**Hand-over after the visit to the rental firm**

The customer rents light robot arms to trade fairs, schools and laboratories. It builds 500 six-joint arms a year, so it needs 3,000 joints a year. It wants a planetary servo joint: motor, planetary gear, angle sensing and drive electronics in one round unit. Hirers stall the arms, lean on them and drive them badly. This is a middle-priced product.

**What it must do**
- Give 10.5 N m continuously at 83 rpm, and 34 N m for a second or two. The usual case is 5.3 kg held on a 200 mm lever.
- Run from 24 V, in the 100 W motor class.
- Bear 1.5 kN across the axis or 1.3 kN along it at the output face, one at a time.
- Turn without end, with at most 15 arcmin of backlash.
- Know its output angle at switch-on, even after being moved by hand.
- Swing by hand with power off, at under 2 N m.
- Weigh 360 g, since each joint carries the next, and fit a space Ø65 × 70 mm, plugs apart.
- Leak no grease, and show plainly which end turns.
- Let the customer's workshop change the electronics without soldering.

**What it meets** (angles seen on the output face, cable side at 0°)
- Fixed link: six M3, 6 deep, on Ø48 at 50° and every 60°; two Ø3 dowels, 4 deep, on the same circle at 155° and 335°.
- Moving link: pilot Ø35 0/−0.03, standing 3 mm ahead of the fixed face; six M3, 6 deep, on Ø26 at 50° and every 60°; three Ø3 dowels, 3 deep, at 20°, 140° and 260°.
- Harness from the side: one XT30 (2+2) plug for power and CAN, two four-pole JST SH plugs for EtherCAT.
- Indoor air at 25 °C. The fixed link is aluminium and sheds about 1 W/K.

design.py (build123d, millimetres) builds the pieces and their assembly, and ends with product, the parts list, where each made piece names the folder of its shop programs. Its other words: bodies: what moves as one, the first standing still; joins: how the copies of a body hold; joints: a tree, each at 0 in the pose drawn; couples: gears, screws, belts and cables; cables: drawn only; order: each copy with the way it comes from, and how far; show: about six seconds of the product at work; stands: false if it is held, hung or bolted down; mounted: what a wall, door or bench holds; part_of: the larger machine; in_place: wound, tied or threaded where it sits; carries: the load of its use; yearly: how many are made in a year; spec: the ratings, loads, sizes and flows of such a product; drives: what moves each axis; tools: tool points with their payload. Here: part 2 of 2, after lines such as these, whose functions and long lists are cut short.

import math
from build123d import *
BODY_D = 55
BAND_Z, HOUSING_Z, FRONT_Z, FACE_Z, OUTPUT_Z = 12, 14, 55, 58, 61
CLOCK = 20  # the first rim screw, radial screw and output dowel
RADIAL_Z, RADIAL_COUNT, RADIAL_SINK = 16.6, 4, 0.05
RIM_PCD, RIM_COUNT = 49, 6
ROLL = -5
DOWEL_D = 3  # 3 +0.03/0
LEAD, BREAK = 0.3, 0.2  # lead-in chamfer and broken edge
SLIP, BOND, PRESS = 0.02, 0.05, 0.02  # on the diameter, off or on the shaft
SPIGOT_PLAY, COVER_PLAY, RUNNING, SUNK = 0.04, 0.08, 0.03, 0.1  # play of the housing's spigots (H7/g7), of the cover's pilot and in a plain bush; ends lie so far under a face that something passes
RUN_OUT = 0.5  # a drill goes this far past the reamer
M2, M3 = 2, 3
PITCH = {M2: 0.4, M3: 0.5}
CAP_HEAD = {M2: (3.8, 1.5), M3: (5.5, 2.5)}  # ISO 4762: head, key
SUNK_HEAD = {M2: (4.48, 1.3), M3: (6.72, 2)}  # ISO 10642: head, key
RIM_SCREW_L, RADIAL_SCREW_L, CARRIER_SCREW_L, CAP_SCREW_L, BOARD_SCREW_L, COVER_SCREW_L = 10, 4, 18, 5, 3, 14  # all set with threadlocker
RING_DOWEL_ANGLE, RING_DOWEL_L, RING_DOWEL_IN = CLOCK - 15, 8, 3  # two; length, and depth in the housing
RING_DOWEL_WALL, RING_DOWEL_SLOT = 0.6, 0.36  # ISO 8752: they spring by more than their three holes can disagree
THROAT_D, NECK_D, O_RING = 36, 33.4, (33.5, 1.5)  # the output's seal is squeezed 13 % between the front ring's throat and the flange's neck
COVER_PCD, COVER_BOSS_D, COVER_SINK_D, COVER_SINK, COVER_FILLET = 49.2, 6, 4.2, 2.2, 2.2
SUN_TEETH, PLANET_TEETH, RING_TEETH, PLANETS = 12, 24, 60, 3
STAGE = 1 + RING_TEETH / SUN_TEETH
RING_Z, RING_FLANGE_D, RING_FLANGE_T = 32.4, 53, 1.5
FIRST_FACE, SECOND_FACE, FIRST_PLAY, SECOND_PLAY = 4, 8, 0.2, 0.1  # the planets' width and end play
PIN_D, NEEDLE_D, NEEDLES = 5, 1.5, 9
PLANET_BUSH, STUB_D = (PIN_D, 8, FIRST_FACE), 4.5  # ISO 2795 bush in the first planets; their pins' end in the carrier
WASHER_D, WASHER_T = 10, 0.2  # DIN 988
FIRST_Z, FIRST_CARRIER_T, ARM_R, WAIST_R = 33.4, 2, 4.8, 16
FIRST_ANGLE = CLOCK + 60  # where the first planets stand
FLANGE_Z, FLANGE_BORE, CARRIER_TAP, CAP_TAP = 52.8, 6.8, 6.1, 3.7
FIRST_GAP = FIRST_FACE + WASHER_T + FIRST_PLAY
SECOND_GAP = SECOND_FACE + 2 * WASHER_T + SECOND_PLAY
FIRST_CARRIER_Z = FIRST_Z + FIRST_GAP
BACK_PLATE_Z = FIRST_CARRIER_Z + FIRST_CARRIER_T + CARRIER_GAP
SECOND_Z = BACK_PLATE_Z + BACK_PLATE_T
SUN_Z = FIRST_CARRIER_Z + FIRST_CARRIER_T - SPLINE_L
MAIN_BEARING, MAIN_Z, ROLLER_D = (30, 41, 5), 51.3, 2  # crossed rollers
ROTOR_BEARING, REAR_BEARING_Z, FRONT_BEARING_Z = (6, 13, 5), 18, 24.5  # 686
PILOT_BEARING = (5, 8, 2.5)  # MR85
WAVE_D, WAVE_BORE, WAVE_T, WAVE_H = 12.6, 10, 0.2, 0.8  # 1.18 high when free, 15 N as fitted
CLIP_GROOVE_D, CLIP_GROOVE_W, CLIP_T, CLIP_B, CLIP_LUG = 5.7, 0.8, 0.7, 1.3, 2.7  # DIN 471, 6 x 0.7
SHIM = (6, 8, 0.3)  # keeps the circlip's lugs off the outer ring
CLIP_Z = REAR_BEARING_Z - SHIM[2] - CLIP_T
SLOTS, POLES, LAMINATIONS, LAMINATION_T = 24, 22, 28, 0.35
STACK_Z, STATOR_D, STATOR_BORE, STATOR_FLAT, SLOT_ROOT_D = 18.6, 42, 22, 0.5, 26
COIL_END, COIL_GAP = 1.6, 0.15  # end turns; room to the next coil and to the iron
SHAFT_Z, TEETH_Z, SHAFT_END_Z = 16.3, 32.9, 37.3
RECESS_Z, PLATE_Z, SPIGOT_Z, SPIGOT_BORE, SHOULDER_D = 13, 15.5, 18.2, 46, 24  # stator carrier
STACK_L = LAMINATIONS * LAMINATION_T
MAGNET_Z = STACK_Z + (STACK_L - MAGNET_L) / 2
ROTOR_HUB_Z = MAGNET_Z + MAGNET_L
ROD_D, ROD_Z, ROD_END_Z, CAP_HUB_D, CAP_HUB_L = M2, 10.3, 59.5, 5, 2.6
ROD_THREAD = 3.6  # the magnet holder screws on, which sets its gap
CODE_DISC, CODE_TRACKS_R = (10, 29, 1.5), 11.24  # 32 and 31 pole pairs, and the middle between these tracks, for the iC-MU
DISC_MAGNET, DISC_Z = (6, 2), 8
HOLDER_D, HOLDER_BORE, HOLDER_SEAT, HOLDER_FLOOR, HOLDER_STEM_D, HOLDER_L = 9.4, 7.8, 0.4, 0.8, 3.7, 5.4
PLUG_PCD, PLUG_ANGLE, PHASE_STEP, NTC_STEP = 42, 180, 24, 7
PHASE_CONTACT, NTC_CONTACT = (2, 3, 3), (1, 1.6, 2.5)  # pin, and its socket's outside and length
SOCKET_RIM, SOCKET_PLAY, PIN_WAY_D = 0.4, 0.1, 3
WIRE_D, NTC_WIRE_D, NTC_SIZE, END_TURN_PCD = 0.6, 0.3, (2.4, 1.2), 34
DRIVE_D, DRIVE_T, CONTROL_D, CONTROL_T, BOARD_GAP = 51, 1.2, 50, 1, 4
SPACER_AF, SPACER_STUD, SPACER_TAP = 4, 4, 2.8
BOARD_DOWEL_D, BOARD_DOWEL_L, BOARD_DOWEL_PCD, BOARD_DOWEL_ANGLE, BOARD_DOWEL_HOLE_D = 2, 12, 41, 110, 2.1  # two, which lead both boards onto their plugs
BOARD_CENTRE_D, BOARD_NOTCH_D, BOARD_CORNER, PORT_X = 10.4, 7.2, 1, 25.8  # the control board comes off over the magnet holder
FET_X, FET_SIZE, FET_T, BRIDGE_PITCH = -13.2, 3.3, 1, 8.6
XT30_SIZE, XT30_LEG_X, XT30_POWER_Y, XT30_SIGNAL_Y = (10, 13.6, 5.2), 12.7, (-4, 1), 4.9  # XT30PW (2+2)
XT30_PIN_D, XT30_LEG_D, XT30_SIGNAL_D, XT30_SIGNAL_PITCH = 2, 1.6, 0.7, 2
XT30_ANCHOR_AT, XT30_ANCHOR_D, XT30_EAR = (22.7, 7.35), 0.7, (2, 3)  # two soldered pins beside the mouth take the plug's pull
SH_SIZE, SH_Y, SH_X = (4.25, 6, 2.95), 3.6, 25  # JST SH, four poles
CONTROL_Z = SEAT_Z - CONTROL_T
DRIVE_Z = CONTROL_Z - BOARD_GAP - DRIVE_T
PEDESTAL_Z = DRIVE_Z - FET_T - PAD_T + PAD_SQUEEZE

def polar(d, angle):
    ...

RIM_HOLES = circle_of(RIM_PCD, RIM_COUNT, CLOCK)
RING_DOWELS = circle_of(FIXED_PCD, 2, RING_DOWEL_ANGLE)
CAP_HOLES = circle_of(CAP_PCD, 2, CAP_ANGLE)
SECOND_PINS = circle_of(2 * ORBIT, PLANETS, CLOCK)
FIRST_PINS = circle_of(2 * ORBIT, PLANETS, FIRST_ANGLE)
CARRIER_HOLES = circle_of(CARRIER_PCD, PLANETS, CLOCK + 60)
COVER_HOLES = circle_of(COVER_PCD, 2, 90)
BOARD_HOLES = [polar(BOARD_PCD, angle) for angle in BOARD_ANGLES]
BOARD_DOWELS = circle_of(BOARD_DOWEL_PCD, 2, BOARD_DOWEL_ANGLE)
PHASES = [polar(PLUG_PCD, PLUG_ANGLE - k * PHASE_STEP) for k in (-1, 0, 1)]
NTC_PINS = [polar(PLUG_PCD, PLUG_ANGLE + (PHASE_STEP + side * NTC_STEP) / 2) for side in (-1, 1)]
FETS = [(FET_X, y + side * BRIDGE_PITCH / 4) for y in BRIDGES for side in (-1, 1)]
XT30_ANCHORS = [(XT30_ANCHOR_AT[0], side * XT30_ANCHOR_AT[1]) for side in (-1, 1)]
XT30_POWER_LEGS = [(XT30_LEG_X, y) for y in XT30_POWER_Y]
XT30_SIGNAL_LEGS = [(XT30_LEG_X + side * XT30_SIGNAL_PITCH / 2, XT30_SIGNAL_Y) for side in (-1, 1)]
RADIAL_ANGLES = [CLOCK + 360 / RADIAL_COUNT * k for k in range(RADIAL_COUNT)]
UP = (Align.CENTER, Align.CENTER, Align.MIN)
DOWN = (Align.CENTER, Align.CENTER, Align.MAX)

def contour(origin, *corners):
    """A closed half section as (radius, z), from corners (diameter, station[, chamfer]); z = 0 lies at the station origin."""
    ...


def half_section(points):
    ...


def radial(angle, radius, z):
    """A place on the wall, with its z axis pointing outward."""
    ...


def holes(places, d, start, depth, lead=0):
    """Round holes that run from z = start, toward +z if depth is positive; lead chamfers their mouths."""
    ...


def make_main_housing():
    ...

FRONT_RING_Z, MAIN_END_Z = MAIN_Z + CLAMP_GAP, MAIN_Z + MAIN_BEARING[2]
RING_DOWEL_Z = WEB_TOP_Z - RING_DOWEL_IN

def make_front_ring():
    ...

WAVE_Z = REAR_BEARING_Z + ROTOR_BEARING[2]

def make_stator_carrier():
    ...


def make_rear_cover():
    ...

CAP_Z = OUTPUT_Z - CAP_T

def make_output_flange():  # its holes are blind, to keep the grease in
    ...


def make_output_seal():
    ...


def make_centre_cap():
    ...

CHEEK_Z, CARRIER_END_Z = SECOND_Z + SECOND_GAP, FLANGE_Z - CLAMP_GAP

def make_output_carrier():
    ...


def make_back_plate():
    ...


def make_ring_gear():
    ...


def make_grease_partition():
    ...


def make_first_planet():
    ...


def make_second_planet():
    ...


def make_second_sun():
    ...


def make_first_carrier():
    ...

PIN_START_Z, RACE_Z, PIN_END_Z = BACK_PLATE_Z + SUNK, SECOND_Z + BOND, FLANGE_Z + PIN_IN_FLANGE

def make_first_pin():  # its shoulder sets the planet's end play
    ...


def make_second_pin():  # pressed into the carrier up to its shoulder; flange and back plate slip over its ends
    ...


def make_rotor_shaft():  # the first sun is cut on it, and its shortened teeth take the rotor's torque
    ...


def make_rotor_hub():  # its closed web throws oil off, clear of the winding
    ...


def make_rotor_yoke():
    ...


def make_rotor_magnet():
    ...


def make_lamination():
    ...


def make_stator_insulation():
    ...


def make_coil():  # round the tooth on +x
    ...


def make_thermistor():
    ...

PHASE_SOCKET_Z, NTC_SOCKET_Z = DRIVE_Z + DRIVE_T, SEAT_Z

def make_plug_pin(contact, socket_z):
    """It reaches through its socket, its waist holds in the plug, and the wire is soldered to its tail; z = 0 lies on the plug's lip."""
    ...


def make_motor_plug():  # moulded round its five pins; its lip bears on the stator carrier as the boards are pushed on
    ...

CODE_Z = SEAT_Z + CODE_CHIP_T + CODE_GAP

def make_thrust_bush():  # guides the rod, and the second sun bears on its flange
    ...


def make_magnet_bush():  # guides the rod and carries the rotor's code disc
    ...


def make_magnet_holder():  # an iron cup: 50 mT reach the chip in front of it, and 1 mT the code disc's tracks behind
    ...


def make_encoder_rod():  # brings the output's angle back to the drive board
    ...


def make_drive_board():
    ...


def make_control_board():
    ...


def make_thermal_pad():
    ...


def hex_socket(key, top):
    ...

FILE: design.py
def make_cap_screw(size, length):
    head, key = CAP_HEAD[size]
    with BuildPart() as screw:
        revolve(half_section(contour(0, (0, -length), (size, -length, size / 8), (size, 0), (head, 0), (head, size, size / 10), (0, size))), axis=Axis.Z)
        extrude(hex_socket(key, size), amount=-0.55 * size, mode=Mode.SUBTRACT)
    return screw.part


def make_sunk_screw(size, length):
    head, key = SUNK_HEAD[size]
    with BuildPart() as screw:
        revolve(half_section(contour(0, (0, -length), (size, -length, size / 10), (size, (size - head) / 2), (head, 0), (0, 0))), axis=Axis.Z)
        extrude(hex_socket(key, 0), amount=-0.45 * size, mode=Mode.SUBTRACT)
    return screw.part


def make_ring(bore, outside, width, edge=0):
    """A washer, bush, dowel or magnet."""
    with BuildPart() as ring:
        Cylinder(outside / 2, width, align=UP)
        if bore:
            Hole(bore / 2)
        if edge:
            chamfer(ring.edges().filter_by(GeomType.CIRCLE), edge)
    return ring.part


def make_ball_bearing_ring(size, outer):
    """The outer ring carries the shields and the row of balls, a ridge that runs in the inner ring's raceway."""
    bore, outside, width = size
    land, race, edge = bore + 0.31 * (outside - bore), outside - 0.31 * (outside - bore), width / 16
    raceway = lambda d: [(d, width / 2 - 2 * edge), (d - 3 * edge, width / 2), (d, width / 2 + 2 * edge)]
    corners = [(outside, 0, edge), (outside, width, edge), (race, width), (race, width - edge), (land + 0.1, width - edge), *raceway(land + 0.1)[::-1], (land + 0.1, edge),
               (race, edge), (race, 0)] if outer \
        else [(bore, 0, edge), (land, 0), *raceway(land), (land, width), (bore, width, edge)]
    with BuildPart() as ring:
        revolve(half_section(contour(0, *corners)), axis=Axis.Z)
    return ring.part


def make_main_bearing_ring(outer):
    """The row of crossed rollers is a ridge on the inner ring."""
    bore, outside, width = MAIN_BEARING
    pitch, middle, half = (bore + outside) / 2, width / 2, ROLLER_D * math.sqrt(0.5)
    corners = [(outside, 0, BREAK), (outside, width, BREAK), (pitch + 0.5, width), (pitch + 0.5, middle + half - BREAK), (pitch + 2 * half + 0.1, middle),
               (pitch + 0.5, middle - half + BREAK), (pitch + 0.5, 0)] if outer \
        else [(bore, 0, BREAK), (pitch - 0.5, 0), (pitch - 0.5, middle - half), (pitch, middle - half), (pitch + 2 * half, middle), (pitch, middle + half),
              (pitch - 0.5, middle + half), (pitch - 0.5, width), (bore, width, BREAK)]
    with BuildPart() as ring:
        revolve(half_section(contour(0, *corners)), axis=Axis.Z)
    return ring.part


def make_needle_cage(width):
    middle, needle = (PIN_D + NEEDLE_D) / 2, NEEDLE_D
    with BuildPart() as cage:
        Cylinder(middle + needle / 4, width, align=UP)
        Hole(middle - needle / 4)
        with Locations((0, 0, width / 2)):
            with PolarLocations(middle, NEEDLES):
                Cylinder(needle / 2 - 0.01, width - 1.2)
    return cage.part


def make_wave_washer():
    rise = (WAVE_H - WAVE_T) / 2
    waves = [Edge.make_spline([(*polar(d, a), rise + rise * math.cos(math.radians(3 * a))) for a in range(0, 360, 10)], periodic=True) for d in (WAVE_BORE, WAVE_D)]
    with BuildPart() as washer:
        extrude(Face.make_surface_from_curves(*waves), amount=WAVE_T, dir=(0, 0, 1))
    return washer.part


def make_circlip():
    inner, gap, lug = CLIP_GROOVE_D / 2, 1.5, 2.4
    with BuildPart() as clip:
        with BuildSketch():
            with Locations((0, 0.2 * CLIP_B)):
                Circle(inner + 0.8 * CLIP_B)
            with Locations((0, -0.6 * inner)):
                Rectangle(gap + 2 * lug, inner + CLIP_LUG, align=(Align.CENTER, Align.MAX))
            Circle(inner + CLIP_LUG, mode=Mode.INTERSECT)
            Circle(inner, mode=Mode.SUBTRACT)
            Rectangle(gap, 2 * (inner + CLIP_LUG), align=(Align.CENTER, Align.MAX), mode=Mode.SUBTRACT)
            with Locations(*[(side * (gap + lug) / 2, -inner - 1) for side in (-1, 1)]):
                Circle(lug / 4, mode=Mode.SUBTRACT)
        extrude(amount=CLIP_T)
    return clip.part


def make_spring_pin():  # its slot looks along the load
    with BuildPart() as pin:
        Cylinder(DOWEL_D / 2, RING_DOWEL_L, align=UP)
        chamfer(pin.edges().filter_by(GeomType.CIRCLE), LEAD)
        Hole(DOWEL_D / 2 - RING_DOWEL_WALL)
        Box(RING_DOWEL_SLOT, DOWEL_D, RING_DOWEL_L, align=(Align.CENTER, Align.MIN, Align.MIN), mode=Mode.SUBTRACT)
    return pin.part


def make_board_spacer():
    with BuildPart() as spacer:
        extrude(hex_socket(SPACER_AF, 0), amount=BOARD_GAP)
        add(holes([(0, 0)], M2, BOARD_GAP, SPACER_STUD))
        chamfer(spacer.edges().group_by(Axis.Z)[-1], BREAK)
        add(holes([(0, 0)], M2, 0, SPACER_TAP), mode=Mode.SUBTRACT)
    return spacer.part


def make_pin_socket(contact):
    pin, d, length = contact
    end = SOCKET_RIM - length
    with BuildPart() as socket:
        revolve(half_section(contour(0, (pin, end), (d, end), (d, 0), (d + SOCKET_RIM, 0), (d + SOCKET_RIM, SOCKET_RIM), (pin, SOCKET_RIM, LEAD))), axis=Axis.Z)
    return socket.part


def make_mosfet():
    with BuildPart() as fet:
        Box(FET_SIZE, FET_SIZE, FET_T, align=DOWN)
    return fet.part


def xt30_contacts():
    """For each contact: diameter of pin and leg, the leg's place, the pin's height."""
    middle = XT30_SIZE[2] / 2
    return [(XT30_PIN_D, XT30_LEG_D, leg, middle) for leg in XT30_POWER_LEGS] + \
        [(XT30_SIGNAL_D, XT30_SIGNAL_D, leg, middle + XT30_LEG_X - leg[0]) for leg in XT30_SIGNAL_LEGS]


def make_power_contacts():
    """The four pins, with the insulator that holds them at the back of the shroud."""
    depth, width, height = XT30_SIZE
    with BuildPart() as contacts:
        with Locations((PORT_X - depth, 0, height / 2)):
            Box(1, width - 1, height - 1, align=(Align.MAX, Align.CENTER, Align.CENTER))
        for pin, leg, (x, y), z in xt30_contacts():
            with BuildSketch(Plane.YZ.offset(x - pin / 2)):
                with Locations((y, z)):
                    Circle(pin / 2)
            extrude(amount=PORT_X - 2 - x)
            with Locations((x, y, z)):
                Cylinder(leg / 2 - 0.02, z + DRIVE_T + 0.6, align=DOWN)
    return contacts.part


def make_power_socket():
    depth, width, height = XT30_SIZE
    with BuildPart() as shroud:
        with BuildSketch(Plane.YZ.offset(PORT_X)):
            RectangleRounded(width, height, 0.5, align=(Align.CENTER, Align.MIN))
        extrude(amount=-depth)
        add(holes(XT30_ANCHORS, XT30_EAR[0], 0, XT30_EAR[1]))
        add(holes(XT30_ANCHORS, XT30_ANCHOR_D, 0, XT30_EAR[1]), mode=Mode.SUBTRACT)
        with BuildSketch(Plane.YZ.offset(PORT_X)) as mouth:
            with Locations((0, height / 2)):
                Rectangle(width - 1.2, height - 1.2)
            chamfer(mouth.vertices().group_by(Axis.X)[0], 1)  # keys the plug
        extrude(amount=3 - depth, mode=Mode.SUBTRACT)
        for pin, _, (_, y), z in xt30_contacts():
            with BuildSketch(Plane.YZ.offset(PORT_X)):
                with Locations((y, z)):
                    Circle(pin / 2)
            extrude(amount=-depth, mode=Mode.SUBTRACT)
    return shroud.part


def make_bus_socket():
    depth, width, height = SH_SIZE
    with BuildPart() as socket:
        Box(depth, width, height, align=(Align.MAX, Align.CENTER, Align.MAX))
        with Locations((0, 0, -height / 2)):
            Box(depth - 1, width - 1, height - 1, align=(Align.MAX, Align.CENTER, Align.CENTER), mode=Mode.SUBTRACT)
        with Locations(*[(1 - depth, k - 1.5, -height / 3) for k in range(4)]):
            Box(2, 0.2, 0.5, align=(Align.MIN, Align.CENTER, Align.CENTER))
    return socket.part


# ================================================================ assembly: the actuator lies along +x
LYING = Plane((0, 0, BODY_D / 2), x_dir=(0, *polar(2, ROLL)), z_dir=(1, 0, 0)).location
FLIP = Rot(180, 0, 0)
SECOND_WASHERS = (SECOND_Z, CHEEK_Z - WASHER_T)
FIRST_PLANET_Z, SECOND_PLANET_Z = FIRST_Z + FIRST_PLAY / 2, SECOND_Z + WASHER_T + SECOND_PLAY / 2
COIL_Z = STACK_Z - COIL_END
COIL_ANGLE, NTC_COIL = 360 / SLOTS, 13  # the thermistor lies on the coil beside its pins
MAGNET_ANGLES = [FIRST_ANGLE + 360 / POLES * k for k in range(POLES)]


def at(z, xy=(0, 0), angle=0):
    return LYING * Pos(*xy, z) * Rot(0, 0, angle)


def point(z, xy=(0, 0)):
    return list(at(z, xy).position)


if __name__ == "__main__":
    lamination, coil, magnet = make_lamination(), make_coil(), make_rotor_magnet()
    first_planet, second_planet, first_pin, second_pin = make_first_planet(), make_second_planet(), make_first_pin(), make_second_pin()
    washer = make_ring(PIN_D + 0.06, WASHER_D, WASHER_T)
    assembly = Compound(children=[
        at(HOUSING_Z) * make_main_housing(),  # Main housing-1
        at(FRONT_RING_Z) * make_front_ring(),  # Front ring-1
        at(BAND_Z) * make_stator_carrier(),  # Stator carrier-1
        at(0) * make_rear_cover(),  # Rear cover-1
        *[at(FRONT_Z, xy) * make_cap_screw(M3, RIM_SCREW_L) for xy in RIM_HOLES],  # Rim screw
        *[LYING * radial(angle, BODY_D / 2 - RADIAL_SINK, RADIAL_Z) * make_sunk_screw(M2, RADIAL_SCREW_L) for angle in RADIAL_ANGLES],  # Radial screw
        *[at(COVER_SINK, xy) * FLIP * make_cap_screw(M2, COVER_SCREW_L) for xy in COVER_HOLES],  # Cover screw
        at(RING_Z) * make_ring_gear(),  # Ring gear-1
        *[at(RING_DOWEL_Z, xy, RING_DOWEL_ANGLE) * make_spring_pin() for xy in RING_DOWELS],  # Ring dowel
        at(RING_Z) * make_grease_partition(),  # Grease partition-1
        at(MAIN_Z) * make_main_bearing_ring(True),  # Main bearing outer ring-1
        at(MAIN_Z) * make_main_bearing_ring(False),  # Main bearing inner ring-1
        at(FLANGE_Z) * make_output_flange(),  # Output flange-1
        at((MAIN_END_Z + FACE_Z) / 2) * make_output_seal(),  # Output seal-1
        at(CAP_Z) * make_centre_cap(),  # Centre cap-1
        *[at(OUTPUT_Z - RADIAL_SINK, xy) * make_sunk_screw(M2, CAP_SCREW_L) for xy in CAP_HOLES],  # Cap screw
        at(SECOND_Z) * make_output_carrier(),  # Output carrier-1
        at(BACK_PLATE_Z) * make_back_plate(),  # Back plate-1
        *[at(BACK_PLATE_Z + SUNK, xy) * FLIP * make_sunk_screw(M3, CARRIER_SCREW_L) for xy in CARRIER_HOLES],  # Carrier screw
        *[at(PIN_START_Z, xy) * second_pin for xy in SECOND_PINS],  # Second pin
        *[at(SECOND_PLANET_Z, xy) * make_needle_cage(SECOND_FACE) for xy in SECOND_PINS],  # Needle cage
        *[at(SECOND_PLANET_Z, xy, CLOCK + 180 / PLANET_TEETH) * second_planet for xy in SECOND_PINS],  # Second planet
        *[at(z, xy) * washer for z in SECOND_WASHERS for xy in SECOND_PINS],  # Thrust washer
        at(FLANGE_Z) * make_ball_bearing_ring(PILOT_BEARING, True),  # Pilot bearing outer ring-1
        at(FLANGE_Z) * make_ball_bearing_ring(PILOT_BEARING, False),  # Pilot bearing inner ring-1
        at(SUN_Z, angle=CLOCK) * make_second_sun(),  # Second sun-1
        at(FIRST_CARRIER_Z) * make_first_carrier(),  # First carrier-1
        *[at(FIRST_Z, xy) * first_pin for xy in FIRST_PINS],  # First pin
        *[at(FIRST_PLANET_Z, xy) * make_ring(PIN_D, PLANET_BUSH[1] + PRESS, FIRST_FACE, BREAK) for xy in FIRST_PINS],  # Planet bush
        *[at(FIRST_PLANET_Z, xy, FIRST_ANGLE + 180 / PLANET_TEETH) * first_planet for xy in FIRST_PINS],  # First planet
        *[at(FIRST_CARRIER_Z - WASHER_T, xy) * washer for xy in FIRST_PINS],  # Thrust washer
        at(SHAFT_Z, angle=FIRST_ANGLE) * make_rotor_shaft(),  # Rotor shaft-1
        at(ROTOR_HUB_Z, angle=FIRST_ANGLE) * make_rotor_hub(),  # Rotor hub-1
        at(MAGNET_Z) * make_rotor_yoke(),  # Rotor yoke-1
        *[at(MAGNET_Z, angle=angle) * magnet for angle in MAGNET_ANGLES[::2]],  # Rotor magnet
        *[at(MAGNET_Z, angle=angle) * magnet for angle in MAGNET_ANGLES[1::2]],  # South rotor magnet
        *[at(z) * make_ball_bearing_ring(ROTOR_BEARING, True) for z in (REAR_BEARING_Z, FRONT_BEARING_Z)],  # Rotor bearing outer ring
        *[at(z) * make_ball_bearing_ring(ROTOR_BEARING, False) for z in (REAR_BEARING_Z, FRONT_BEARING_Z)],  # Rotor bearing inner ring
        at(WAVE_Z) * make_wave_washer(),  # Wave washer-1
        at(CLIP_Z + CLIP_T) * make_ring(SHIM[0] + BOND, *SHIM[1:]),  # Circlip shim-1
        at(CLIP_Z) * make_circlip(),  # Circlip-1
        *[at(STACK_Z + LAMINATION_T * k) * lamination for k in range(LAMINATIONS)],  # Stator lamination
        at(STACK_Z) * make_stator_insulation(),  # Stator insulation-1
        *[at(STACK_Z + STACK_L / 2, angle=COIL_ANGLE * k) * coil for k in range(SLOTS)],  # Stator coil
        at(COIL_Z, polar(END_TURN_PCD, COIL_ANGLE * NTC_COIL), COIL_ANGLE * NTC_COIL) * make_thermistor(),  # Thermistor-1
        at(RECESS_Z) * make_motor_plug(),  # Motor plug-1
        *[at(RECESS_Z, xy) * make_plug_pin(PHASE_CONTACT, PHASE_SOCKET_Z) for xy in PHASES],  # Phase pin
        *[at(RECESS_Z, xy) * make_plug_pin(NTC_CONTACT, NTC_SOCKET_Z) for xy in NTC_PINS],  # Thermistor pin
        at(SHAFT_END_Z) * make_thrust_bush(),  # Thrust bush-1
        at(SHAFT_Z) * make_magnet_bush(),  # Magnet bush-1
        at(CODE_Z) * make_ring(*CODE_DISC, BREAK),  # Motor encoder magnet-1
        at(ROD_Z) * make_encoder_rod(),  # Encoder rod-1
        at(DISC_Z) * make_magnet_holder(),  # Magnet holder-1
        at(DISC_Z) * make_ring(0, *DISC_MAGNET, BREAK),  # Output encoder magnet-1
        *[at(PLATE_Z - BOARD_DOWEL_L, xy) * make_ring(0, BOARD_DOWEL_D + PRESS, BOARD_DOWEL_L, LEAD) for xy in BOARD_DOWELS],  # Board dowel
        at(CONTROL_Z) * make_control_board(),  # Control board-1
        *[at(NTC_SOCKET_Z, xy) * make_pin_socket(NTC_CONTACT) for xy in NTC_PINS],  # Thermistor socket
        *[at(DRIVE_Z + DRIVE_T, xy) * make_board_spacer() for xy in BOARD_HOLES],  # Board spacer
        at(DRIVE_Z) * make_drive_board(),  # Drive board-1
        *[at(DRIVE_Z, xy) * FLIP * make_cap_screw(M2, BOARD_SCREW_L) for xy in BOARD_HOLES],  # Board screw
        *[at(DRIVE_Z, xy) * make_mosfet() for xy in FETS],  # MOSFET
        *[at(PHASE_SOCKET_Z, xy) * make_pin_socket(PHASE_CONTACT) for xy in PHASES],  # Phase socket
        at(DRIVE_Z + DRIVE_T) * make_power_socket(),  # Power socket-1
        at(DRIVE_Z + DRIVE_T) * make_power_contacts(),  # Power socket contacts-1
        *[at(DRIVE_Z - RUN_OUT, xy) * make_ring(0, XT30_ANCHOR_D, RUN_OUT + DRIVE_T + XT30_EAR[1]) for xy in XT30_ANCHORS],  # Power socket anchor
        *[at(DRIVE_Z, (SH_X, y)) * make_bus_socket() for y in (-SH_Y, SH_Y)],  # EtherCAT socket
        at(PEDESTAL_Z, (FET_X, 0)) * make_thermal_pad(),  # Thermal pad-1
    ])


# ================================================================ product
def copies(name, count, first=1):
    return [f"{name}-{k}" for k in range(first, first + count)]


def made(name, material, finish, **more):
    return {name: {"folder": name.lower().replace(" ", "_"), "material": material, "finish": finish, **more}}


def thread(male, start, end):
    return [{"male": male, "d": M2, "pitch": PITCH[M2], "from": [0, 0, start], "to": [0, 0, end]}]


def bought(name, what, material, finish, grams, **more):
    return {name: {"bought": what, "material": material, "finish": finish, "grams": grams, **more}}


def hinge(name, on, z, xy=(0, 0)):
    return {"name": name, "type": "hinge", "on": on, "moves": name, "at": point(z, xy), "axis": FRONT}


def put(names, way, travel=30):
    return {"put": [names] if isinstance(names, str) else names, "from": way, "travel": travel}


def wire(d, finish, z, start, end):
    """Straight across the room behind the end turns."""
    ends = [point(z, xy) for xy in (start, end)]
    way = list((Vector(ends[1]) - Vector(ends[0])).normalized())
    return {"d": d, "finish": finish, "through": [["housing", place, way] for place in ends]}


FRONT, REAR = [1, 0, 0], [-1, 0, 0]
BLACK, RED = "#2a2c35 anodised aluminium", "#ee2a35 anodised aluminium"
AL6061, AL7075, GEAR_STEEL, ALLOY_STEEL = "aluminium 6061-T6", "aluminium 7075-T6", "case-hardening steel 16MnCr5", "alloy steel 42CrMo4"
CROSSED = "crossed roller bearing 30 x 41 x 5, CRBT305, 2.5 kN"
MR85, XT30 = "ball bearing MR85ZZ 5 x 8 x 2.5", "socket XT30PW (2+2), power 15 A (30 A peak) and CAN"
MAGNET = "arc magnet N45SH, R22.8 x 1.5 x 10, 13.5 degrees"
NORTH, SOUTH, SHEETS = copies("Rotor magnet", POLES // 2), copies("South rotor magnet", POLES // 2), copies("Stator lamination", LAMINATIONS)
PLUG_PINS = [*copies("Phase pin", 3), *copies("Thermistor pin", 2)]
EACH = range(1, PLANETS + 1)
PLANET_SPIN = -RING_TEETH / PLANET_TEETH  # against its carrier

product = {
    "name": "Planetary servo joint actuator",
    "yearly": 3000,
    "pieces": {
        **made("Main housing", AL6061, BLACK), **made("Front ring", AL6061, BLACK), **made("Stator carrier", AL6061, BLACK), **made("Rear cover", AL6061, BLACK),
        **made("Output flange", AL7075, RED), **made("Centre cap", AL6061, BLACK),
        **made("Output carrier", AL7075, "aluminium"), **made("Back plate", AL7075, "aluminium"), **made("Grease partition", AL6061, "aluminium"),
        **made("Ring gear", ALLOY_STEEL, "steel"), **made("First carrier", ALLOY_STEEL, "steel"),
        **made("First planet", GEAR_STEEL, "steel"), **made("Second planet", GEAR_STEEL, "steel"),
        **made("Second sun", GEAR_STEEL, "steel"), **made("Rotor shaft", GEAR_STEEL, "steel"),
        **made("First pin", "bearing steel 100Cr6", "ground steel"), **made("Second pin", "bearing steel 100Cr6", "ground steel"),
        **made("Rotor hub", AL7075, "aluminium"), **made("Rotor yoke", "mild steel S235", "nickel"),
        **made("Stator lamination", "electrical steel M270-35A", "steel"),
        **made("Thrust bush", "phosphor bronze", "bronze"), **made("Magnet bush", "phosphor bronze", "bronze"),
        **made("Motor plug", "PBT-GF30 V0", "black plastic"),
        **made("Magnet holder", "free-cutting steel 11SMnPb30", "nickel", threads=thread(False, DISC_MAGNET[1], HOLDER_L)),
        **made("Encoder rod", "stainless steel 304", "stainless steel", threads=thread(True, 0, ROD_THREAD)),
        **made("Drive board", "FR4", "green"), **made("Control board", "FR4", "green"), **made("Thermal pad", "silicone", "light blue rubber"),
        "Rim screw": {"bought": f"ISO4762 M3x{RIM_SCREW_L}", "finish": "blackened steel"},
        "Radial screw": {"bought": f"ISO10642 M2x{RADIAL_SCREW_L}", "finish": "blackened steel"},
        "Cover screw": {"bought": f"ISO4762 M2x{COVER_SCREW_L}", "finish": "blackened steel"},
        "Cap screw": {"bought": f"ISO10642 M2x{CAP_SCREW_L}", "finish": "blackened steel"},
        "Carrier screw": {"bought": f"ISO10642 M3x{CARRIER_SCREW_L}", "finish": "blackened steel"},
        "Board screw": {"bought": f"ISO4762 M2x{BOARD_SCREW_L}"},
        "Rotor bearing outer ring": {"bought": "BEARING 686"}, "Rotor bearing inner ring": {"bought": "BEARING 686"},
        "Output seal": {"bought": f"ORING {O_RING[0]}x{O_RING[1]}", "material": "rubber NBR", "finish": "black rubber"},
        **bought("Ring dowel", "slotted spring pin ISO 8752 3 x 8, heavy duty, 6.32 kN", "spring steel", "oiled spring steel", 0.26, flexible=True),
        **bought("Board dowel", "hardened dowel pin 2.02 x 12, oversize, steel", "hardened steel, 60 HRC", "ground steel", 0.29),
        **bought("Main bearing outer ring", CROSSED, "bearing steel", "ground steel", 11), **bought("Main bearing inner ring", CROSSED, "bearing steel", "ground steel", 10),
        **bought("Pilot bearing outer ring", MR85, "bearing steel", "ground steel", 0.25), **bought("Pilot bearing inner ring", MR85, "bearing steel", "ground steel", 0.15),
        **bought("Planet bush", "sintered bronze bearing bush 5 x 8 x 4, oil-filled, ISO 2795", "sintered bronze", "bronze", 0.8),
        **bought("Needle cage", "needle roller bearing cage K 5 x 8 x 8", "bearing steel", "bright steel", 0.8),
        **bought("Thrust washer", "shim ring 5 x 10 x 0.2, hardened steel, DIN 988", "spring steel", "steel", 0.09),
        **bought("Wave washer", "wave spring washer 12.6 x 10 x 0.2, 15 N", "spring steel", "bright steel", 0.07, flexible=True),
        **bought("Circlip shim", "shim ring 6 x 8 x 0.3, steel", "spring steel", "steel", 0.05),
        **bought("Circlip", "shaft circlip DIN 471 6 x 0.7, groove 5.7 x 0.8", "spring steel", "blackened spring steel", 0.14, flexible=True),
        **bought("Rotor magnet", f"{MAGNET}, north inside", "neodymium magnet", "nickel", 0.57),
        **bought("South rotor magnet", f"{MAGNET}, south inside", "neodymium magnet", "nickel", 0.57),
        **bought("Stator insulation", "epoxy resin powder for slot insulation, class F, 0.15 thick", "epoxy", "green plastic", 1.2),
        **bought("Stator coil", "motor winding, enamelled copper wire 0.6, class F, 11 turns", "copper wire", "copper", 0.8),
        **bought("Thermistor", "NTC thermistor 10k, epoxy bead with leads", "epoxy", "black plastic", 0.01),
        **bought("Phase pin", "contact pin 2 mm with solder tail, gold-plated brass, 25 A", "brass", "gold", 0.32),
        **bought("Phase socket", "pin socket for 2 mm, solder mount, gold-plated, 25 A", "brass", "gold", 0.1),
        **bought("Thermistor pin", "contact pin 1 mm with solder tail, gold-plated brass", "brass", "gold", 0.04),
        **bought("Thermistor socket", "pin socket for 1 mm, solder mount, gold-plated", "brass", "gold", 0.03),
        **bought("Motor encoder magnet", "nonius code disc 29 x 10 x 1.5, 32 and 31 pole pairs, bonded ferrite on a steel back, 125 C", "steel", "black", 5),
        **bought("Output encoder magnet", "disc magnet 6 x 2, magnetised across, neodymium", "neodymium magnet", "nickel", 0.42),
        **bought("Board spacer", "hexagon standoff M2 x 4, male and female, stud 4, 4 across flats", "brass", "brass", 0.5,
                 threads=thread(False, 0, SPACER_TAP) + thread(True, BOARD_GAP, BOARD_GAP + SPACER_STUD)),
        **bought("MOSFET", "MOSFET ISZ080N10NM6, 100 V, 8 milliohm, 175 C", "epoxy", "black plastic", 0.03),
        **bought("Power socket", XT30, "PA6", "black plastic", 0.5), **bought("Power socket contacts", XT30, "brass", "gold", 1),
        **bought("Power socket anchor", XT30, "brass", "gold", 0.02),
        **bought("EtherCAT socket", "socket JST SH, 4 poles, side entry", "PA6", "ivory plastic", 0.1),
    },
    "bodies": {
        "housing": ["Main housing-1"],
        "output": ["Output flange-1", "Output seal-1", "Centre cap-1", *copies("Cap screw", 2), "Output carrier-1", "Back plate-1", *copies("Carrier screw", 3), *copies("Second pin", 3),
                   *copies("Needle cage", 3), *copies("Thrust washer", 6), "Main bearing inner ring-1", "Pilot bearing outer ring-1", "Encoder rod-1",
                   "Magnet holder-1", "Output encoder magnet-1"],
        "first carrier": ["First carrier-1", "Second sun-1", *copies("First pin", 3), *copies("Thrust washer", 3, 7), "Pilot bearing inner ring-1"],
        "rotor": ["Rotor shaft-1", "Rotor hub-1", "Rotor yoke-1", *NORTH, *SOUTH, *copies("Rotor bearing inner ring", 2), "Circlip shim-1", "Circlip-1", "Thrust bush-1",
                  "Magnet bush-1", "Motor encoder magnet-1"],
        **{f"second planet {k}": [f"Second planet-{k}"] for k in EACH},
        **{f"first planet {k}": [f"First planet-{k}", f"Planet bush-{k}"] for k in EACH},
    },

    "joins": [
        *[[dowel, piece, "press"] for dowel in copies("Ring dowel", 2) for piece in ("Main housing-1", "Ring gear-1", "Front ring-1")],
        *[[dowel, "Stator carrier-1", "press"] for dowel in copies("Board dowel", 2)],
        # The main bearing's rings are clamped, and the rim screws are set crosswise to 0.7 N m. Small bearings, partition, yoke and the pins' ends take retaining compound.
        ["Grease partition-1", "Ring gear-1", "glue"],
        *[[pin, piece, how] for pin in copies("Second pin", 3) for piece, how in (("Output carrier-1", "press"), ("Back plate-1", "glue"), ("Output flange-1", "glue"))],
        ["Pilot bearing outer ring-1", "Output flange-1", "glue"],
        ["Second sun-1", "First carrier-1", "press"],
        *[[pin, "First carrier-1", "press"] for pin in copies("First pin", 3)],
        *[[f"Planet bush-{k}", f"First planet-{k}", "press"] for k in EACH],
        ["Rotor hub-1", "Rotor shaft-1", "press"], ["Rotor yoke-1", "Rotor hub-1", "glue"],
        *[[magnet, "Rotor yoke-1", "glue"] for magnet in NORTH + SOUTH],
        ["Rotor bearing outer ring-2", "Stator carrier-1", "glue"], ["Circlip-1", "Rotor shaft-1", "snap"],
        ["Thrust bush-1", "Rotor shaft-1", "press"], ["Magnet bush-1", "Rotor shaft-1", "press"], ["Motor encoder magnet-1", "Magnet bush-1", "glue"],
        *[[sheet, following, "glue"] for sheet, following in zip(SHEETS, SHEETS[1:])],  # by their bonding varnish
        *[[sheet, "Stator carrier-1", "glue"] for sheet in SHEETS],
        ["Stator insulation-1", SHEETS[0], "glue"],
        *[[coil, "Stator insulation-1", "glue"] for coil in copies("Stator coil", SLOTS)],  # by the winding's varnish
        ["Thermistor-1", f"Stator coil-{NTC_COIL + 1}", "glue"],
        *[["Motor plug-1", pin, "overmould"] for pin in PLUG_PINS], ["Motor plug-1", "Stator carrier-1", "glue"],
        ["Encoder rod-1", "Centre cap-1", "glue"], ["Output encoder magnet-1", "Magnet holder-1", "glue"],
        ["Magnet holder-1", "Encoder rod-1", "glue"],  # screwed on and locked with low-strength threadlocker, so it can be undone
        *[[part, "Drive board-1", "solder"] for part in [*copies("MOSFET", 6), *copies("Phase socket", 3), "Power socket contacts-1", *copies("Power socket anchor", 2), *copies("EtherCAT socket", 2)]],
        *[[socket, "Control board-1", "solder"] for socket in copies("Thermistor socket", 2)],
        ["Thermal pad-1", "Rear cover-1", "glue"],  # it clings by its tacky face and is held by its squeeze
    ],
    "joints": [
        hinge("output", "housing", MAIN_Z + MAIN_BEARING[2] / 2),
        hinge("first carrier", "output", FLANGE_Z + PILOT_BEARING[2] / 2),
        hinge("rotor", "housing", FRONT_BEARING_Z),
        *[hinge(f"second planet {k}", "output", SECOND_Z + SECOND_GAP / 2, SECOND_PINS[k - 1]) for k in EACH],
        *[hinge(f"first planet {k}", "first carrier", FIRST_Z + FIRST_GAP / 2, FIRST_PINS[k - 1]) for k in EACH],
    ],
    "couples": [
        *[{"follows": f"second planet {k}", "drive": "output", "ratio": PLANET_SPIN, "between": [f"Second planet-{k}", "Ring gear-1"]} for k in EACH],
        {"follows": "first carrier", "drive": "second planet 1", "ratio": -PLANET_TEETH / SUN_TEETH, "between": ["Second sun-1", "Second planet-1"]},
        *[{"follows": f"first planet {k}", "drive": "first carrier", "ratio": PLANET_SPIN * STAGE / (STAGE - 1), "between": [f"First planet-{k}", "Ring gear-1"]} for k in EACH],
        {"follows": "rotor", "drive": "first planet 1", "ratio": STAGE / PLANET_SPIN, "between": ["Rotor shaft-1", "First planet-1"]},
    ],
    "drives": [{"joint": "output", "by": ["Stator coil-1", "Rotor yoke-1"], "rated": 10.5, "peak": 34, "speed": 498, "brake": False}],
    "tools": [{"on": "Output flange-1", "at": point(OUTPUT_Z), "payload_kg": 5.3}],  # rated torque holds this on a lever of 200, which belongs to the host
    # Supply: 24 V (20 to 55 V) from the robot through the XT30 (2+2) socket, 6.6 A rated, and a 20 A fuse; the two small pins carry CAN. The robot's stop button cuts this supply.
    # Rails: VBUS to the bridge and the gate driver; 3.3 V, 1 A from the step-down converter, to both boards through the stacking connector; 5 V, 100 mA from a charge pump to the motor's encoder.
    # Braking: above 58 V the controller shorts the phases, so the energy stays in the winding. A 5 kW diode holds the bus to 75 V at 8 A; the driver bears 80 V, capacitors and MOSFETs 100 V.
    # Motor: six 100 V MOSFETs with three shunts, 6.1 A rms rated and 21.5 A peak, through three sockets on the drive board to the motor plug's pins.
    # Heat: rated torque is held with the front ring bolted to a link that sheds 1 W/K (link 50 C, boards 75 C, winding 110 C); the controller turns the current down by the thermistors at winding and bridge.
    # Winding thermistor: two pins of the motor plug, to an analogue input on the control board. Both encoder chips sit on the boards, on the controller's SPI.
    # EtherCAT in and out: two JST SH sockets, through chokes, transformers and ESD diodes to the slave controller. There is no brake and no fan.
    # The coils' links and star point lie in the room behind the end turns and are not drawn
    "cables": [
        *[wire(WIRE_D, "copper", COIL_Z - WIRE_D / 2, polar(END_TURN_PCD, PLUG_ANGLE + 2 * COIL_ANGLE * k), xy) for k, xy in zip((1, 0, -1), PHASES)],
        *[wire(NTC_WIRE_D, "white plastic", COIL_Z - NTC_SIZE[1] / 2, polar(END_TURN_PCD + NTC_SIZE[0], COIL_ANGLE * NTC_COIL + side), xy) for side, xy in zip((-1, 1), NTC_PINS)],
    ],
    "order": [
        put("Main housing-1", FRONT),
        put("Ring gear-1", FRONT),
        put(copies("Ring dowel", 2), FRONT),
        put("Grease partition-1", REAR),
        {"group": "first stage", "steps": [
            put("First carrier-1", FRONT), put("Second sun-1", FRONT),
            put(copies("Thrust washer", 3, 7), REAR),
            *[step for k in EACH for step in ({"group": f"bushed planet {k}", "steps": [put(f"First planet-{k}", FRONT), put(f"Planet bush-{k}", REAR)]}, put(f"@bushed planet {k}", REAR))],
            put(copies("First pin", 3), REAR)]},
        put("@first stage", FRONT),  # each stage, and the motor, is turned a little to find the teeth; gears, rollers and seal take 3 g of lithium grease NLGI 2
        {"group": "output stage", "steps": [
            put("Output carrier-1", FRONT), put(copies("Second pin", 3), REAR),
            put(copies("Thrust washer", 3, 4), REAR), put(copies("Needle cage", 3), REAR), put(copies("Second planet", 3), REAR),
            put(copies("Thrust washer", 3), REAR), put("Back plate-1", REAR),
            put(["Main bearing outer ring-1", "Main bearing inner ring-1"], FRONT),
            {"group": "flange", "steps": [put("Output flange-1", FRONT), put("Output seal-1", REAR), put(["Pilot bearing outer ring-1", "Pilot bearing inner ring-1"], REAR)]},
            put("@flange", FRONT), put(copies("Carrier screw", 3), REAR)]},
        put("@output stage", FRONT),
        put("Front ring-1", FRONT),
        put(copies("Rim screw", RIM_COUNT), FRONT),  # drawn up while the output is turned, so that the planets centre the bearing in its play
        {"group": "motor", "steps": [
            put("Stator carrier-1", FRONT), put(copies("Board dowel", 2), REAR),
            {"group": "plug", "steps": [put(PLUG_PINS, FRONT), put("Motor plug-1", FRONT)]},
            put("@plug", REAR),
            {"group": "stator", "steps": [
                *[put(sheet, FRONT) for sheet in SHEETS],  # on a keyed mandrel, then pressed and baked into one stack
                {"put": ["Stator insulation-1"], "in_place": "poured"},
                *[{"put": [coil], "in_place": "wound"} for coil in copies("Stator coil", SLOTS)],
                put("Thermistor-1", REAR)]},
            put("@stator", FRONT),  # its five wires are soldered to the pins' tails while the motor is open
            put(["Rotor bearing outer ring-2", "Rotor bearing inner ring-2"], FRONT),
            {"group": "rotor", "steps": [
                put("Rotor shaft-1", FRONT), put("Thrust bush-1", FRONT), put("Rotor hub-1", REAR), put("Rotor yoke-1", REAR), put(NORTH, REAR), put(SOUTH, REAR)]},
            put("@rotor", FRONT),  # balanced first, with putty inside the hub's rim
            put("Wave washer-1", REAR), put(["Rotor bearing outer ring-1", "Rotor bearing inner ring-1"], REAR), put("Circlip shim-1", REAR), put("Circlip-1", REAR),
            put("Magnet bush-1", REAR), put("Motor encoder magnet-1", REAR)]},
        put("@motor", REAR, 40),  # with thermal paste on spigot and shoulder
        *[put(f"Radial screw-{k + 1}", [0, *polar(2, angle + ROLL)], 10) for k, angle in enumerate(RADIAL_ANGLES)],
        {"group": "cap and rod", "steps": [put("Centre cap-1", FRONT), put("Encoder rod-1", REAR)]},
        put("@cap and rod", FRONT, 60),
        put(copies("Cap screw", 2), FRONT),
        {"group": "output magnet", "steps": [put("Magnet holder-1", FRONT), put("Output encoder magnet-1", REAR)]},
        put("@output magnet", REAR),  # screwed on to a gauge, with threadlocker
        {"group": "control", "steps": [put("Control board-1", FRONT), put(copies("Thermistor socket", 2), FRONT)]},
        put("@control", REAR),
        put(copies("Board spacer", 4), REAR),
        {"group": "drive", "steps": [
            put("Drive board-1", FRONT), put(copies("MOSFET", 6), REAR), put(copies("EtherCAT socket", 2), REAR), put(copies("Phase socket", 3), FRONT),
            put(["Power socket-1", "Power socket contacts-1", *copies("Power socket anchor", 2)], FRONT)]},
        put("@drive", REAR),
        put(copies("Board screw", 4), REAR),
        {"group": "cover", "steps": [put("Rear cover-1", FRONT), put("Thermal pad-1", FRONT)]},
        put("@cover", REAR),
        put(copies("Cover screw", 2), REAR),
    ],
    "show": [{"move": {"output": 90}, "seconds": 1.5}, {"move": {"output": -90}, "seconds": 2}, {"move": {"output": 360}, "seconds": 2.5}],
    "stands": False, "mounted": ["Front ring-1"], "part_of": "robot limb",
    "carries": [{"on": ["Output flange-1"], "newtons": 1500}],
    "spec": {
        "size": [OUTPUT_Z, BODY_D, BODY_D], "grams": 360, "volts": 24, "watts": 100,
        "mates": [["Front ring-1", "PCD 48"], ["Output flange-1", "PCD 26"]],
        "loads": [{"on": "Output flange-1", "newtons": 1300, "way": FRONT, "at": point(OUTPUT_Z)}, {"joint": "output", "newton_metres": 34}],
    },
}
